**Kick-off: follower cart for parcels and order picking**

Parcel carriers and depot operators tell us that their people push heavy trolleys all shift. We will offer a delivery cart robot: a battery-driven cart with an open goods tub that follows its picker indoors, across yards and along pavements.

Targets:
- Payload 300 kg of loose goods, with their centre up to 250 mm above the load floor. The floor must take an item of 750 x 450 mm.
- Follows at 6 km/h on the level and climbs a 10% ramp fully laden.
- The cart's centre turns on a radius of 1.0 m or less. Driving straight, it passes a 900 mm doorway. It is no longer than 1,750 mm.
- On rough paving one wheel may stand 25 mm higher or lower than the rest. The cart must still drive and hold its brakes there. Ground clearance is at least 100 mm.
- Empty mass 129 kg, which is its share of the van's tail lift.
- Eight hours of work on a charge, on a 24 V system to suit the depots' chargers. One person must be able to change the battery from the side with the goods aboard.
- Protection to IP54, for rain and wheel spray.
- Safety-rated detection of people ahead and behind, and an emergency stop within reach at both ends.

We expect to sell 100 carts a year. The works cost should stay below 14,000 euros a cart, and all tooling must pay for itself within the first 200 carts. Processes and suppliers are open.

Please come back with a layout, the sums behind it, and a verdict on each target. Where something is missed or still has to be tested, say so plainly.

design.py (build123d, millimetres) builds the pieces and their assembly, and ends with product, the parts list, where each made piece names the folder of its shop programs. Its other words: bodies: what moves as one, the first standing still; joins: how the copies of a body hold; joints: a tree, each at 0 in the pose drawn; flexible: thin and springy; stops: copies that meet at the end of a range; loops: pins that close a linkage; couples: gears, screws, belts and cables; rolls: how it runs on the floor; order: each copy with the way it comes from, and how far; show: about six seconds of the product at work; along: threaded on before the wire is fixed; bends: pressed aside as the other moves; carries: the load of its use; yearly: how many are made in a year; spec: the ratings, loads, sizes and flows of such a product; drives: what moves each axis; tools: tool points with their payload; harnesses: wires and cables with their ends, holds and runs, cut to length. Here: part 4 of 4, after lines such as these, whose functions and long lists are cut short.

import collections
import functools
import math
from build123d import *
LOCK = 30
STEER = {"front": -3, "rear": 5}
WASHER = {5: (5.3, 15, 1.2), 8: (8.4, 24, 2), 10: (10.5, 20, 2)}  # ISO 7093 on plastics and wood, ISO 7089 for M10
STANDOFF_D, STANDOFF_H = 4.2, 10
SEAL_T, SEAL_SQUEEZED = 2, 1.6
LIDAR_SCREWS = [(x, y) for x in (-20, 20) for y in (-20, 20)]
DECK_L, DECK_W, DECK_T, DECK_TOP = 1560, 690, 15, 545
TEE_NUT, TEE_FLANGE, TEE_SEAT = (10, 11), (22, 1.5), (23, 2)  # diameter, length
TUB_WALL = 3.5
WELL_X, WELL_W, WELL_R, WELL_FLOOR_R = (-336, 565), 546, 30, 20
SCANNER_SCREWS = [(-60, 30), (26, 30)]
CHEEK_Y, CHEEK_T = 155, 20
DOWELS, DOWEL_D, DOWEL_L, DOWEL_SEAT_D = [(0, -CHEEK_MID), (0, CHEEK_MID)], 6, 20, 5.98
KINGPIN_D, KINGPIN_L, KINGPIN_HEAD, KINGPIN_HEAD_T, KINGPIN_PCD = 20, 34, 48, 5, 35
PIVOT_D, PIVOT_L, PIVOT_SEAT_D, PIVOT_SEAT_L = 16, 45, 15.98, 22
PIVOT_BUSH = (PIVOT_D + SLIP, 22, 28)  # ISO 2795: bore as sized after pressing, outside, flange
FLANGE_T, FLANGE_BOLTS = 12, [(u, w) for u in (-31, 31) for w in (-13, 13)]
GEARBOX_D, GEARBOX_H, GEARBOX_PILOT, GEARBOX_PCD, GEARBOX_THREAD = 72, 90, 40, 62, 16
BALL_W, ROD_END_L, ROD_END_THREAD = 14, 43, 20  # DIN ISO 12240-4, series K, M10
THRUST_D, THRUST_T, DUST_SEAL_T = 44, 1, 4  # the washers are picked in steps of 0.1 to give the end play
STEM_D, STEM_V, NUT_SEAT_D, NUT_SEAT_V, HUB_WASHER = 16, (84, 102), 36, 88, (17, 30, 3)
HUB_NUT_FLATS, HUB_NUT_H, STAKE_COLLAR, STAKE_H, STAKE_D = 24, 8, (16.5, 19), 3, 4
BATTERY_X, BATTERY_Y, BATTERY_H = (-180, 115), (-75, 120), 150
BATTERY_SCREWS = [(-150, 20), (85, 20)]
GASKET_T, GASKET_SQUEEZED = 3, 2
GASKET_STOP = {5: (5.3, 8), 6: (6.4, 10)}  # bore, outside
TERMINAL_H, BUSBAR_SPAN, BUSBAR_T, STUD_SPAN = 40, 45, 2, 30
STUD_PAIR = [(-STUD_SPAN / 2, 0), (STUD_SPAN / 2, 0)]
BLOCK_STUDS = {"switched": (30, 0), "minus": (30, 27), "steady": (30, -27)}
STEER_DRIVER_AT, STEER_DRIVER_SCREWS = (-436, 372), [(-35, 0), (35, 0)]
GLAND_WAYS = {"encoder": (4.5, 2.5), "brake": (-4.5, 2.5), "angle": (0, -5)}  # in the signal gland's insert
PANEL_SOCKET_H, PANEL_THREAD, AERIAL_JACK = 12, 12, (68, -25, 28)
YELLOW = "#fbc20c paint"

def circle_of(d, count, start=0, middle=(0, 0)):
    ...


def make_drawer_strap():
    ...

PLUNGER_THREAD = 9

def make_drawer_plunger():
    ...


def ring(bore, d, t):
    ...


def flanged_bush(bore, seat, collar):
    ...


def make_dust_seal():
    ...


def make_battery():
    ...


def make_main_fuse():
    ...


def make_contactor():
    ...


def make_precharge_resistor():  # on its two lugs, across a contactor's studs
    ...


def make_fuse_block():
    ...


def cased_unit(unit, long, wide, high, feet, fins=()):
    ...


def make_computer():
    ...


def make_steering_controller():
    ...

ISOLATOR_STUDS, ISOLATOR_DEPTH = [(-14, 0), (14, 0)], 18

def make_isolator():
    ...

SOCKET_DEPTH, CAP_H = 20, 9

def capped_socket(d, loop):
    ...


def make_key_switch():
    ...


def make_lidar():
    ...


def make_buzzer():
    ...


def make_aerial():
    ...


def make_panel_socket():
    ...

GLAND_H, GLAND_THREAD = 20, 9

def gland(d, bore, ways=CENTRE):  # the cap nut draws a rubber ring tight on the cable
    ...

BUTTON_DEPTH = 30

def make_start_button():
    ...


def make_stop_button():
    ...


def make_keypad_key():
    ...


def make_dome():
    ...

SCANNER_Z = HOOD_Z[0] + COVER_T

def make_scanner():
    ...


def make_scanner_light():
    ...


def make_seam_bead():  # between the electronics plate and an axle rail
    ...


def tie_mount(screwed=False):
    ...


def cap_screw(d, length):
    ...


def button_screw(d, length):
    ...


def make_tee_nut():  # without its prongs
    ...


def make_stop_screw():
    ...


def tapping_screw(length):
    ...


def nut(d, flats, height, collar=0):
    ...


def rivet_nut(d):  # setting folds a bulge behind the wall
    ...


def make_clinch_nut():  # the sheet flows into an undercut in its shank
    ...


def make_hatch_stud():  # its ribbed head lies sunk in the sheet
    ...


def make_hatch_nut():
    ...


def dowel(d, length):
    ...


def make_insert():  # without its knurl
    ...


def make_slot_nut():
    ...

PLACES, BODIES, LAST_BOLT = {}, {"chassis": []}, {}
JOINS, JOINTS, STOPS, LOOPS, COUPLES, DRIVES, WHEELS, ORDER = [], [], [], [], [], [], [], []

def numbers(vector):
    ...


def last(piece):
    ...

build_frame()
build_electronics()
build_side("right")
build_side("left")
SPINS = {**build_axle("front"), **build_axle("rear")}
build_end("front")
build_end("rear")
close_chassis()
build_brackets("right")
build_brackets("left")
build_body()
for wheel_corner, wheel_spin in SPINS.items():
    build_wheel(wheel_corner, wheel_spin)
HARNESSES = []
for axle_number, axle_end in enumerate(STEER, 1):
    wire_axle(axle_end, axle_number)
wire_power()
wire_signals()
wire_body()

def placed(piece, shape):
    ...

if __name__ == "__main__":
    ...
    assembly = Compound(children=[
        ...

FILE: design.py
        *placed("Pivot bush", flanged_bush(*PIVOT_BUSH)),  # Pivot bush
        *placed("Pivot pin", dowel(PIVOT_D, PIVOT_L)),  # Pivot pin
        *placed("Thrust bearing", ring(KINGPIN_D + 0.1, THRUST_D, THRUST_T)),  # Thrust bearing
        *placed("Dust seal", make_dust_seal()),  # Dust seal
        *placed("Battery", make_battery()),  # Battery
        *placed("Isolator", make_isolator()),  # Isolator
        *placed("Main fuse", make_main_fuse()),  # Main fuse
        *placed("Contactor", make_contactor()),  # Contactor
        *placed("Precharge resistor", make_precharge_resistor()),  # Precharge resistor
        *placed("Fuse block", make_fuse_block()),  # Fuse block
        *placed("Converter", cased_unit("Converter", 64, 68, 26, 92, (-26, -20, -14))),  # Converter
        *placed("Safety relay", cased_unit("Safety relay", 96, 64, 26, 86)),  # Safety relay
        *placed("Computer", make_computer()),  # Computer
        *placed("Network switch", cased_unit("Network switch", 60, 108, 30, 132)),  # Network switch
        *placed("Drive controller", cased_unit("Drive controller", 72, 130, 32, 154)),  # Drive controller
        *placed("Steering controller", make_steering_controller()),  # Steering controller
        *placed("Scanner", make_scanner()),  # Scanner
        *placed("Scanner light", make_scanner_light()),  # Scanner light
        *placed("Lidar", make_lidar()),  # Lidar
        *placed("Service socket", capped_socket(27, (-2, -21))),  # Service socket
        *placed("Charge socket", capped_socket(33, (-15, -34))),  # Charge socket
        *placed("Key switch", make_key_switch()),  # Key switch
        *placed("Buzzer", make_buzzer()),  # Buzzer
        *placed("Aerial", make_aerial()),  # Aerial
        *placed("Scanner socket", make_panel_socket()),  # Scanner socket
        *placed("Body socket", make_panel_socket()),  # Body socket
        *placed("Start button", make_start_button()),  # Start button
        *placed("Stop button", make_stop_button()),  # Stop button
        *placed("Keypad key", make_keypad_key()),  # Keypad key
        *placed("Key dome", make_dome()),  # Key dome
        *placed("Lamp lens", make_dome()),  # Lamp lens
        *placed("Motor gland", gland(32, 10.8)),  # Motor gland
        *placed("Signal gland", gland(32, 5.8, GLAND_WAYS.values())),  # Signal gland
        *placed("Cable gland M12", gland(12, 6)),  # Cable gland M12
        *placed("Panel seal M12", ring(12, 17, SEAL_T)),  # Panel seal M12
        *placed("Panel seal M16", ring(16, 21, SEAL_T)),  # Panel seal M16
        *placed("Panel seal M22", ring(22, 27, SEAL_T)),  # Panel seal M22
        *placed("Panel seal M32", ring(32, 38, SEAL_T)),  # Panel seal M32
        *placed("Panel nut M12", nut(12, 15, 3)),  # Panel nut M12
        *placed("Panel nut M16", nut(16, 19, 3)),  # Panel nut M16
        *placed("Panel nut M22", nut(22, 25, 3)),  # Panel nut M22
        *placed("Panel nut M32", nut(32, 36, 4)),  # Panel nut M32
        *placed("Tie mount", tie_mount()),  # Tie mount
        *placed("Tie post", tie_mount(screwed=True)),  # Tie post
        *placed("Rivet nut M6", rivet_nut(6)),  # Rivet nut M6
        *placed("Rivet nut M10", rivet_nut(10)),  # Rivet nut M10
        *placed("Slot nut", make_slot_nut()),  # Slot nut
        *placed("Hatch stud", make_hatch_stud()),  # Hatch stud
        *placed("Hatch nut", make_hatch_nut()),  # Hatch nut
        *placed("Gasket stop M5", ring(*GASKET_STOP[5], GASKET_SQUEEZED)),  # Gasket stop M5
        *placed("Gasket stop M6", ring(*GASKET_STOP[6], GASKET_SQUEEZED)),  # Gasket stop M6
        *placed("Seam bead", make_seam_bead()),  # Seam bead
        *placed("Drawer plunger", make_drawer_plunger()),  # Drawer plunger
        *placed("Drawer strap", make_drawer_strap()),  # Drawer strap
        *placed("Clinch nut M4", make_clinch_nut()),  # Clinch nut M4
        *placed("Standoff", ring(3, STANDOFF_D, STANDOFF_H)),  # Standoff
        *placed("Insert", make_insert()),  # Insert
        *placed("Dowel", dowel(DOWEL_D, DOWEL_L)),  # Dowel
        *placed("Stop screw", make_stop_screw()),  # Stop screw
        *placed("Stop nut", nut(8, 13, 4)),  # Stop nut
        *placed("Terminal nut", nut(6, 10, 5.2, 7)),  # Terminal nut
        *placed("Lock nut M8", nut(8, 13, 6.8, 9.2)),  # Lock nut M8
        *placed("Tee nut", make_tee_nut()),  # Tee nut
        *placed("Washer M5", ring(*WASHER[5])),  # Washer M5
        *placed("Washer M8", ring(*WASHER[8])),  # Washer M8
        *placed("Washer M10", ring(*WASHER[10])),  # Washer M10
        *placed("Tapping screw", tapping_screw(9.5)),  # Tapping screw
        *placed("Cap screw M3x8", cap_screw(3, 8)),  # Cap screw M3x8
        *placed("Cap screw M5x35", cap_screw(5, 35)),  # Cap screw M5x35
        *placed("Cap screw M6x16", cap_screw(6, 16)),  # Cap screw M6x16
        *placed("Cap screw M6x25", cap_screw(6, 25)),  # Cap screw M6x25
        *placed("Cap screw M8x20", cap_screw(8, 20)),  # Cap screw M8x20
        *placed("Cap screw M8x25", cap_screw(8, 25)),  # Cap screw M8x25
        *placed("Cap screw M8x30", cap_screw(8, 30)),  # Cap screw M8x30
        *placed("Cap screw M8x40", cap_screw(8, 40)),  # Cap screw M8x40
        *placed("Cap screw M10x25", cap_screw(10, 25)),  # Cap screw M10x25
        *placed("Cap screw M10x55", cap_screw(10, 55)),  # Cap screw M10x55
        *placed("Button screw M4x8", button_screw(4, 8)),  # Button screw M4x8
        *placed("Button screw M4x10", button_screw(4, 10)),  # Button screw M4x10
        *placed("Button screw M5x8", button_screw(5, 8)),  # Button screw M5x8
        *placed("Button screw M5x12", button_screw(5, 12)),  # Button screw M5x12
        *placed("Button screw M5x16", button_screw(5, 16)),  # Button screw M5x16
        *placed("Button screw M5x25", button_screw(5, 25)),  # Button screw M5x25
        *placed("Button screw M6x10", button_screw(6, 10)),  # Button screw M6x10
        *placed("Button screw M6x12", button_screw(6, 12)),  # Button screw M6x12
        *placed("Button screw M6x16", button_screw(6, 16)),  # Button screw M6x16
        *placed("Button screw M6x20", button_screw(6, 20)),  # Button screw M6x20
        *placed("Button screw M8x35", button_screw(8, 35)),  # Button screw M8x35
        *placed("Button screw M10x25", button_screw(10, 25)),  # Button screw M10x25
        *placed("Button screw M10x30", button_screw(10, 30)),  # Button screw M10x30
    ])


def made(folder, material, finish):
    return {"folder": folder, "material": material, "finish": finish}


def bright(standard):
    return {"bought": standard, "finish": "zinc steel"}


def bought(name, finish, material, grams, *threads):
    return {"bought": name, "finish": finish, "material": material, "grams": grams, **({"threads": list(threads)} if threads else {})}


def thread(male, d, pitch, start, end):
    return {"male": male, "d": d, "pitch": pitch, "from": numbers(start), "to": numbers(end)}


def along_z(male, d, pitch, start, end):
    return thread(male, d, pitch, (0, 0, start), (0, 0, end))


def stud_threads(at):
    return [thread(True, 6, 1, (*stud, TERMINAL_H), (*stud, TERMINAL_H + 13)) for stud in at]


def driving(distance, lock, seconds):
    return {"move": {"roll": distance, "front steering": lock - STEER["front"], "rear steering": -lock - STEER["rear"]}, "seconds": seconds}


TRANSAXLE = ("transaxle gearbox 40:1 with differential, plug-in half shafts with constant-velocity joints, brushless motor 24 V 800 W 4500 rpm, "
             "spring-applied brake 6 Nm with varistor and encoder 1024 lines")
GEARMOTOR = "planetary gearbox 308:1 with splined shaft and DC motor 24 V 120 W 3000 rpm"
HUB_BEARING = "sealed double-row angular-contact ball bearing DAC 30550032 2RS, 30x55x32"
ANGLE_SENSOR = "absolute hollow-shaft encoder 5 V, bore 22"
ROD_END = "sealed rod end DIN ISO 12240-4 K M10"
ROD_END_TAP = thread(False, 10, 1.5, (ROD_END_L, 0, 0), (ROD_END_L - ROD_END_THREAD, 0, 0))
SCANNER = "safety laser scanner PL d IP67 with two OSSD outputs, protective field 3 m, range 10 m, PoE 5 W, with status light"

product = {
    "name": "EffiBOT follower cart",
    "yearly": 100,
    "pieces": {
        "Top rail": made("top_rail", "mild steel S235", "black paint"),
        "Corner post": made("corner_post", "mild steel S235", "black paint"),
        "Mirrored corner post": made("mirrored_corner_post", "mild steel S235", "black paint"),
        "Inner post": made("inner_post", "mild steel S235", "black paint"),
        "Axle rail": made("axle_rail", "mild steel S235", "black paint"),
        "Bracket stub": made("bracket_stub", "mild steel S235", "black paint"),
        "Stay stub": made("stay_stub", "mild steel S235", "black paint"),
        "Cross tube": made("cross_tube", "mild steel S235", "black paint"),
        "End tube": made("end_tube", "mild steel S235", "black paint"),
        "Sill": made("sill", "mild steel S235", "black paint"),
        "Lid bar": made("lid_bar", "mild steel S235", "black paint"),
        "Axle lug": made("axle_lug", "mild steel S235", "black paint"),
        "Hanger lug": made("hanger_lug", "mild steel S235", "black paint"),
        "Right panel": made("right_panel", "aluminium 5052-H32", YELLOW),
        "Left panel": made("left_panel", "aluminium 5052-H32", YELLOW),
        "End panel": made("end_panel", "aluminium 5052-H32", YELLOW),
        "Lid": made("lid", "aluminium 5052-H32", YELLOW),
        "Hatch": made("hatch", "aluminium 5052-H32", YELLOW),
        "Fuse door": made("fuse_door", "aluminium 5052-H32", YELLOW),
        "Deck bracket": made("deck_bracket", "aluminium 5052-H32", YELLOW),
        "Mirrored deck bracket": made("mirrored_deck_bracket", "aluminium 5052-H32", YELLOW),
        "Deck stay": made("deck_stay", "structural steel S355", YELLOW),
        "Bulkhead": made("bulkhead", "aluminium 5052-H32", "black paint"),
        "Scanner hood": made("scanner_hood", "aluminium 5052-H32", "black paint"),
        "Pod side": made("pod_side", "aluminium 5052-H32", "#6d727c paint"),
        "Belly plate": made("belly_plate", "aluminium 5052-H32", "aluminium"),
        "Electronics plate": made("electronics_plate", "aluminium 5052-H32", "aluminium"),
        "Battery tray": made("battery_tray", "aluminium 5052-H32", "aluminium"),
        "Motor collar": made("motor_collar", "foam", "black rubber"),
        "Hatch gasket": made("hatch_gasket", "foam", "black rubber"),
        "Door gasket": made("door_gasket", "foam", "black rubber"),
        "Lid gasket": made("lid_gasket", "foam", "black rubber"),
        "Keypad foil": made("keypad_foil", "PET", "#35373a plastic"),
        "Busbar": made("busbar", "copper", "copper"),
        "Battery guide": made("battery_guide", "acetal (POM)", "white plastic"),
        "Deck": made("deck", "plywood", YELLOW),
        "Tub": made("tub", "ASA", "#fbc20c plastic"),
        "Console": made("console", "PA12", YELLOW),
        "Pod shell": made("pod_shell", "PA12", "#35373a paint"),
        "Keypad board": made("keypad_board", "FR4", "green"),
        "Control board": made("control_board", "FR4", "green"),
        "Scanner rail": made("scanner_rail", "aluminium 6063-T6", "aluminium"),
        "Upper plate": made("upper_plate", "aluminium 6061-T6", "black anodised aluminium"),
        "Lower plate": made("lower_plate", "aluminium 6061-T6", "black anodised aluminium"),
        "Cheek": made("cheek", "aluminium 6061-T6", "black anodised aluminium"),
        "Saddle": made("saddle", "aluminium 6061-T6", "black anodised aluminium"),
        "Hanger": made("hanger", "aluminium 6061-T6", "black anodised aluminium"),
        "Knuckle": made("knuckle", "aluminium 6061-T6", "black anodised aluminium"),
        "Kingpin": made("kingpin", "case-hardening steel 16MnCr5", "zinc steel"),
        "Steering arm": made("steering_arm", "structural steel S355", "zinc steel"),
        "Crank": made("crank", "structural steel S355", "zinc steel"),
        "Tie rod": made("tie_rod", "free-cutting steel 11SMnPb30", "zinc steel"),
        "Stub axle": made("stub_axle", "alloy steel 42CrMo4", "zinc steel"),
        "Hub": made("hub", "aluminium 6061-T6", "aluminium"),
        "Rim": made("rim", "aluminium A356", YELLOW),
        "Wheel disc": made("wheel_disc", "aluminium 6061-T6", YELLOW),
        "Clamp ring": made("clamp_ring", "aluminium 6061-T6", YELLOW),
        "Tyre": bought("pneumatic tyre 4.00-8, 4 ply, with inner tube", "black rubber", "rubber NR", 2300),
        "Valve": bought("bent tube valve TR87 with cap", "black rubber", "rubber NR", 12),
        "Gear case": bought(TRANSAXLE, "dark grey paint", "aluminium A380", 2000, *[
            thread(False, 8, 1.25, (u, -CHEEK_Y, w), (u, FLANGE_T - CHEEK_Y, w)) for u, w in FLANGE_BOLTS]),
        "Drive motor": bought(TRANSAXLE, "black paint", "steel", 2300),
        "Drive rotor": bought(TRANSAXLE, "steel", "steel", 1300),
        "Brake": bought(TRANSAXLE, "blackened steel", "steel", 1100),
        "Drive encoder": bought(TRANSAXLE, "black plastic", "PA6-GF30", 120),
        "Layshaft": bought(TRANSAXLE, "steel", "steel", 400),
        "Differential": bought(TRANSAXLE, "steel", "steel", 1300),
        "Long half shaft": bought(TRANSAXLE, "steel", "alloy steel 42CrMo4", 950),
        "Short half shaft": bought(TRANSAXLE, "steel", "alloy steel 42CrMo4", 470),
        "Joint bell": bought(TRANSAXLE, "blackened steel", "alloy steel 42CrMo4", 470, along_z(True, STEM_D, 1.5, *STEM_V)),
        "Joint boot": bought(TRANSAXLE, "black rubber", "rubber NBR", 20),
        "Hub washer": {"bought": "ISO7089 M16"},
        "Hub nut": bought("axle nut M16x1.5 with staking collar", "zinc steel", "steel", 20, along_z(False, STEM_D, 1.5, 0, HUB_NUT_H)),
        "Steering gearbox": bought(GEARMOTOR, "steel", "steel", 1200, *[
            thread(False, 6, 1, (*at, 0), (*at, GEARBOX_THREAD)) for at in circle_of(GEARBOX_PCD, 4, 45)]),
        "Steering shaft": bought(GEARMOTOR, "steel", "alloy steel 42CrMo4", 900),
        "Steering motor": bought(GEARMOTOR, "black paint", "steel", 650),
        "Steering rotor": bought(GEARMOTOR, "copper", "steel", 450),
        "Steering encoder": bought(ANGLE_SENSOR, "black plastic", "PBT-GF30", 45),
        "Steering encoder ring": bought(ANGLE_SENSOR, "grey plastic", "PBT-GF30", 10),
        "Right-hand rod end": bought(ROD_END, "zinc steel", "steel", 55, ROD_END_TAP),
        "Right-hand rod end ball": bought(ROD_END, "steel", "bearing steel 100Cr6", 17),
        "Left-hand rod end": bought(ROD_END + ", left-hand", "zinc steel", "steel", 55, ROD_END_TAP),
        "Left-hand rod end ball": bought(ROD_END + ", left-hand", "steel", "bearing steel 100Cr6", 17),
        "Right-hand lock nut": {"bought": "ISO4035 M10"},
        "Left-hand lock nut": bought("thin nut M10, left-hand", "zinc steel", "steel", 6, along_z(False, 10, 1.5, 0, 5)),
        "Bearing inner ring": bought(HUB_BEARING, "steel", "bearing steel 100Cr6", 120),
        "Bearing outer ring": bought(HUB_BEARING, "steel", "bearing steel 100Cr6", 160),
        "Bore circlip": {**bought("circlip DIN 472 55x2", "blackened steel", "spring steel", 9), "flexible": True},
        "Kingpin bush": bought("flanged bronze bush ISO 2795 20x26x20", "bronze", "sintered bronze", 36),
        "Pivot bush": bought("flanged bronze bush ISO 2795 16x22x20", "bronze", "sintered bronze", 29),
        "Pivot pin": {"bought": "ISO2338 16x45"},
        "Thrust bearing": bought("ground thrust washer 20x44x1", "stainless steel", "stainless steel 304", 9),
        "Dust seal": {"bought": "ORING 32x4", "material": "rubber NBR"},
        "Battery": bought("LiFePO4 battery pack 25.6 V 60 Ah with protection board, thermistor and fused charge port", "dark grey plastic", "ABS", 16000, *[
            thread(False, 6, 1, (x, y, z), (x, y + way * 12, z)) for y, way in zip(BATTERY_Y, (1, -1)) for x, z in BATTERY_SCREWS]),
        "Isolator": bought("battery isolator switch 48 V 200 A", "red plastic", "PA6-GF30", 160, *[
            thread(True, 6, 1, (*at, -ISOLATOR_DEPTH), (*at, -ISOLATOR_DEPTH - 12)) for at in ISOLATOR_STUDS]),
        "Main fuse": bought("fuse 32 V 80 A in a stud holder", "black plastic", "PBT-GF30 V0", 90, *stud_threads(STUD_PAIR)),
        "Contactor": bought("sealed contactor 100 A with mirror contact, coil 24 V 3 W with suppressor", "black plastic", "PBT-GF30 V0", 200, *stud_threads(STUD_PAIR)),
        "Precharge resistor": bought("wirewound precharge resistor 4.7 ohm 10 W with thermal fuse and ring lugs M6", "white plastic", "ceramic", 15),
        "Fuse block": bought("fuse block 32 V with minus bar, fuses 2 x 40 A and 7.5 A", "black plastic", "PBT-GF30 V0", 300, *stud_threads(BLOCK_STUDS.values())),
        "Converter": bought("DC-DC converter 18-36 V to 24 V 6 A", "aluminium", "aluminium 6063-T6", 220),
        "Safety relay": bought("configurable safety relay PL e 24 V 3 W, four two-channel inputs, contactor feedback, timed outputs", "yellow plastic", "PA6 V0", 260),
        "Computer": bought("fanless computer 24 V 15 W with CAN and WLAN", "dark grey paint", "aluminium 6063-T6", 750),
        "Network switch": bought("PoE Ethernet switch 24 V 3 W", "blue paint", "steel", 300),
        "Drive controller": bought("brushless motor controller 24 V, 70 A peak, CAN, with safe torque off and fused 7.5 A outlet", "aluminium", "aluminium 6063-T6", 520),
        "Steering controller": bought("DC servo controller 24 V 10 A, CAN", "black paint", "aluminium 6063-T6", 150, *[
            thread(False, 4, 0.7, (*at, 0), (*at, 9)) for at in STEER_DRIVER_SCREWS]),
        "Scanner": bought(SCANNER, "black plastic", "PC", 420, *[
            thread(False, 5, 0.8, (y, SCANNER_Z, x), (y, SCANNER_Z + 10, x)) for y, x in SCANNER_SCREWS]),
        "Scanner light": bought(SCANNER, "#0cc9b0 plastic", "PC", 60),
        "Lidar": bought("360 degree lidar IP65, 25 m, PoE 4 W, with lead", "black plastic", "PC", 220, *[
            thread(False, 4, 0.7, (*at, 0), (*at, 9)) for at in LIDAR_SCREWS]),
        "Service socket": bought("USB panel socket IP67 with cap and lead", "black plastic", "PA6", 25, along_z(True, 22, 1, 0, -SOCKET_DEPTH)),
        "Charge socket": bought("charging socket 30 V 20 A IP67 with cap and auxiliary break contact", "black plastic", "PA6", 35, along_z(True, 22, 1, 0, -SOCKET_DEPTH)),
        "Key switch": bought("key switch 24 V 1 A IP65", "chrome", "zinc", 35, along_z(True, 16, 1.5, 0, -SOCKET_DEPTH)),
        "Buzzer": bought("panel buzzer 22 mm IP65, 5 V 20 mA", "black plastic", "PA6", 18, along_z(True, 22, 1, 0, -SOCKET_DEPTH)),
        "Aerial": bought("WLAN stub aerial with lead", "black plastic", "ABS", 15, along_z(True, 12, 1.5, 0, -PANEL_THREAD)),
        "Scanner socket": bought("M12 panel socket, 8 poles, Y-coded, with network lead and signal leads", "nickel", "brass C360", 22, along_z(True, 16, 1.5, 0, -PANEL_THREAD)),
        "Body socket": bought("M12 panel socket, 12 poles, with leads", "nickel", "brass C360", 22, along_z(True, 16, 1.5, 0, -PANEL_THREAD)),
        "Start button": bought("lit push button 22 mm IP65, green LED 3 V", "#8fe08a plastic", "PC", 25, along_z(True, 22, 1, 0, -BUTTON_DEPTH)),
        "Stop button": bought("emergency stop button 22 mm IP65, two break contacts 24 V 2 A", "red plastic", "PA6", 35, along_z(True, 22, 1, 0, -BUTTON_DEPTH)),
        "Keypad key": bought("sealed tactile switch 12 x 12 with round cap, 12 V 50 mA", "#85888c plastic", "PA6", 2),
        "Key dome": bought("self-adhesive resin dome 11, grey", "#85888c plastic", "TPU", 0.2),
        "Lamp lens": bought("self-adhesive resin dome 11, clear", "clear", "TPU", 0.2),
        "Motor gland": bought("split cable gland M32x1.5 IP66 with slit insert", "black plastic", "PA6", 22, along_z(True, 32, 1.5, 0, -GLAND_THREAD)),
        "Signal gland": bought("split cable gland M32x1.5 IP66 with slit three-hole insert", "black plastic", "PA6", 22, along_z(True, 32, 1.5, 0, -GLAND_THREAD)),
        "Cable gland M12": bought("cable gland M12x1.5 IP68", "black plastic", "PA6", 4, along_z(True, 12, 1.5, 0, -GLAND_THREAD)),
        "Panel seal M12": bought("flat sealing washer 12x17x2", "black rubber", "rubber EPDM", 0.3),
        "Panel seal M16": bought("flat sealing washer 16x21x2", "black rubber", "rubber EPDM", 0.3),
        "Panel seal M22": bought("flat sealing washer 22x27x2", "black rubber", "rubber EPDM", 0.3),
        "Panel seal M32": bought("flat sealing washer 32x38x2", "black rubber", "rubber EPDM", 0.7),
        "Panel nut M12": bought("panel nut M12x1.5", "nickel", "brass C360", 2, along_z(False, 12, 1.5, 0, 3)),
        "Panel nut M16": bought("panel nut M16x1.5", "nickel", "brass C360", 3, along_z(False, 16, 1.5, 0, 3)),
        "Panel nut M22": bought("panel nut M22x1", "nickel", "brass C360", 4, along_z(False, 22, 1, 0, 3)),
        "Panel nut M32": bought("panel nut M32x1.5", "nickel", "brass C360", 10, along_z(False, 32, 1.5, 0, 4)),
        "Tie mount": bought("self-adhesive cable tie mount 18 x 18", "black plastic", "PA6", 1),
        "Tie post": bought("stand-off cable tie mount M4", "black plastic", "PA6", 2, along_z(False, 4, 0.7, -12, -2)),
        "Rivet nut M6": bought("countersunk blind rivet nut M6", "zinc steel", "steel", 4, along_z(False, 6, 1, -4.2, -14)),
        "Rivet nut M10": bought("countersunk blind rivet nut M10", "zinc steel", "steel", 8, along_z(False, 10, 1.5, -6, -20)),
        "Slot nut": bought("slot nut M5 for slot 6", "zinc steel", "steel", 3, along_z(False, 5, 0.8, 1, -3.5)),
        "Hatch stud": {"bought": "STUD M5x15"},
        "Hatch nut": bought("self-locking knurled nut M5", "stainless steel", "stainless steel 303", 12, along_z(False, 5, 0.8, 0, 6.5)),
        "Gasket stop M5": bought("spacer washer 5.3x8x2", "stainless steel", "stainless steel 303", 0.6),
        "Gasket stop M6": bought("spacer washer 6.4x10x2", "stainless steel", "stainless steel 303", 0.6),
        "Seam bead": bought("bead of polyurethane seam sealant", "black rubber", "rubber", 9),
        "Drawer plunger": bought("indexing plunger M10 with rest position, pin 6", "stainless steel", "stainless steel 303", 25, along_z(True, 10, 1.5, 0, -PLUNGER_THREAD)),
        "Drawer strap": bought("strap handle with steel core", "black plastic", "PVC", 30),
        "Clinch nut M4": {"bought": "CLINCH M4"},
        "Standoff": {"bought": "STANDOFF M3x10"},
        "Insert": {"bought": "INSERT M5x8"},
        "Dowel": {"bought": "ISO2338 6x20"},
        "Stop screw": {"bought": "ISO4017 M8x35"},
        "Stop nut": {"bought": "ISO4035 M8"},
        "Terminal nut": {"bought": "ISO7040 M6"},
        "Lock nut M8": {"bought": "ISO7040 M8"},
        "Tee nut": bought("pronged tee nut M8", "zinc steel", "steel", 7, along_z(False, 8, 1.25, TEE_FLANGE[1], -TEE_NUT[1])),
        "Washer M5": bought("large washer ISO 7093 M5", "zinc steel", "steel", 1.5),
        "Washer M8": bought("large washer ISO 7093 M8", "zinc steel", "steel", 6),
        "Washer M10": {"bought": "ISO7089 M10"},
        "Tapping screw": {"bought": "TAPPING 2.9x9.5"},
        "Cap screw M3x8": bright("ISO4762 M3x8"),
        "Cap screw M5x35": bright("ISO4762 M5x35"),
        "Cap screw M6x16": bright("ISO4762 M6x16"),
        "Cap screw M6x25": bright("ISO4762 M6x25"),
        "Cap screw M8x20": bright("ISO4762 M8x20"),
        "Cap screw M8x25": bright("ISO4762 M8x25"),
        "Cap screw M8x30": bright("ISO4762 M8x30"),
        "Cap screw M8x40": bright("ISO4762 M8x40"),
        "Cap screw M10x25": bright("ISO4762 M10x25"),
        "Cap screw M10x55": bright("ISO4762 M10x55"),
        "Button screw M4x8": bright("ISO7380 M4x8"),
        "Button screw M4x10": bright("ISO7380 M4x10"),
        "Button screw M5x8": bright("ISO7380 M5x8"),
        "Button screw M5x12": bright("ISO7380 M5x12"),
        "Button screw M5x16": bright("ISO7380 M5x16"),
        "Button screw M5x25": bright("ISO7380 M5x25"),
        "Button screw M6x10": bright("ISO7380 M6x10"),
        "Button screw M6x12": bright("ISO7380 M6x12"),
        "Button screw M6x16": bright("ISO7380 M6x16"),
        "Button screw M6x20": bright("ISO7380 M6x20"),
        "Button screw M8x35": bright("ISO7380 M8x35"),
        "Button screw M10x25": bright("ISO7380 M10x25"),
        "Button screw M10x30": bright("ISO7380 M10x30"),
    },
    "bodies": BODIES,
    "joins": JOINS,  # the frame is MAG welded
    "joints": JOINTS,
    "stops": STOPS,
    "bends": [[last("Motor collar"), last("Steering gearbox")]],
    "loops": LOOPS,
    "couples": COUPLES,
    "drives": DRIVES,
    "rolls": {"along": [1, 0, 0], "wheels": WHEELS},
    "tools": [{"on": "Tub-1", "at": [sum(WELL_X) / 2, 0, DECK_TOP + TUB_WALL], "payload_kg": 300}],
    "carries": [{"on": ["Tub-1"], "newtons": 2940}],
    "harnesses": HARNESSES,
    "order": ORDER,
    "show": [driving(0, 0, 0.4), driving(700, 0, 1.6), driving(700, LOCK, 0.8), driving(700, -LOCK, 1.3), driving(700, 0, 0.7), driving(0, 0, 1.6)],
    "spec": {"size": [DECK_L, None, None], "grams": 129000, "volts": 24, "ip": 54, "run_hours": 8,
             "loads": [{"joint": drive["joint"], "newton_metres": drive["peak"]} for drive in DRIVES]},
}
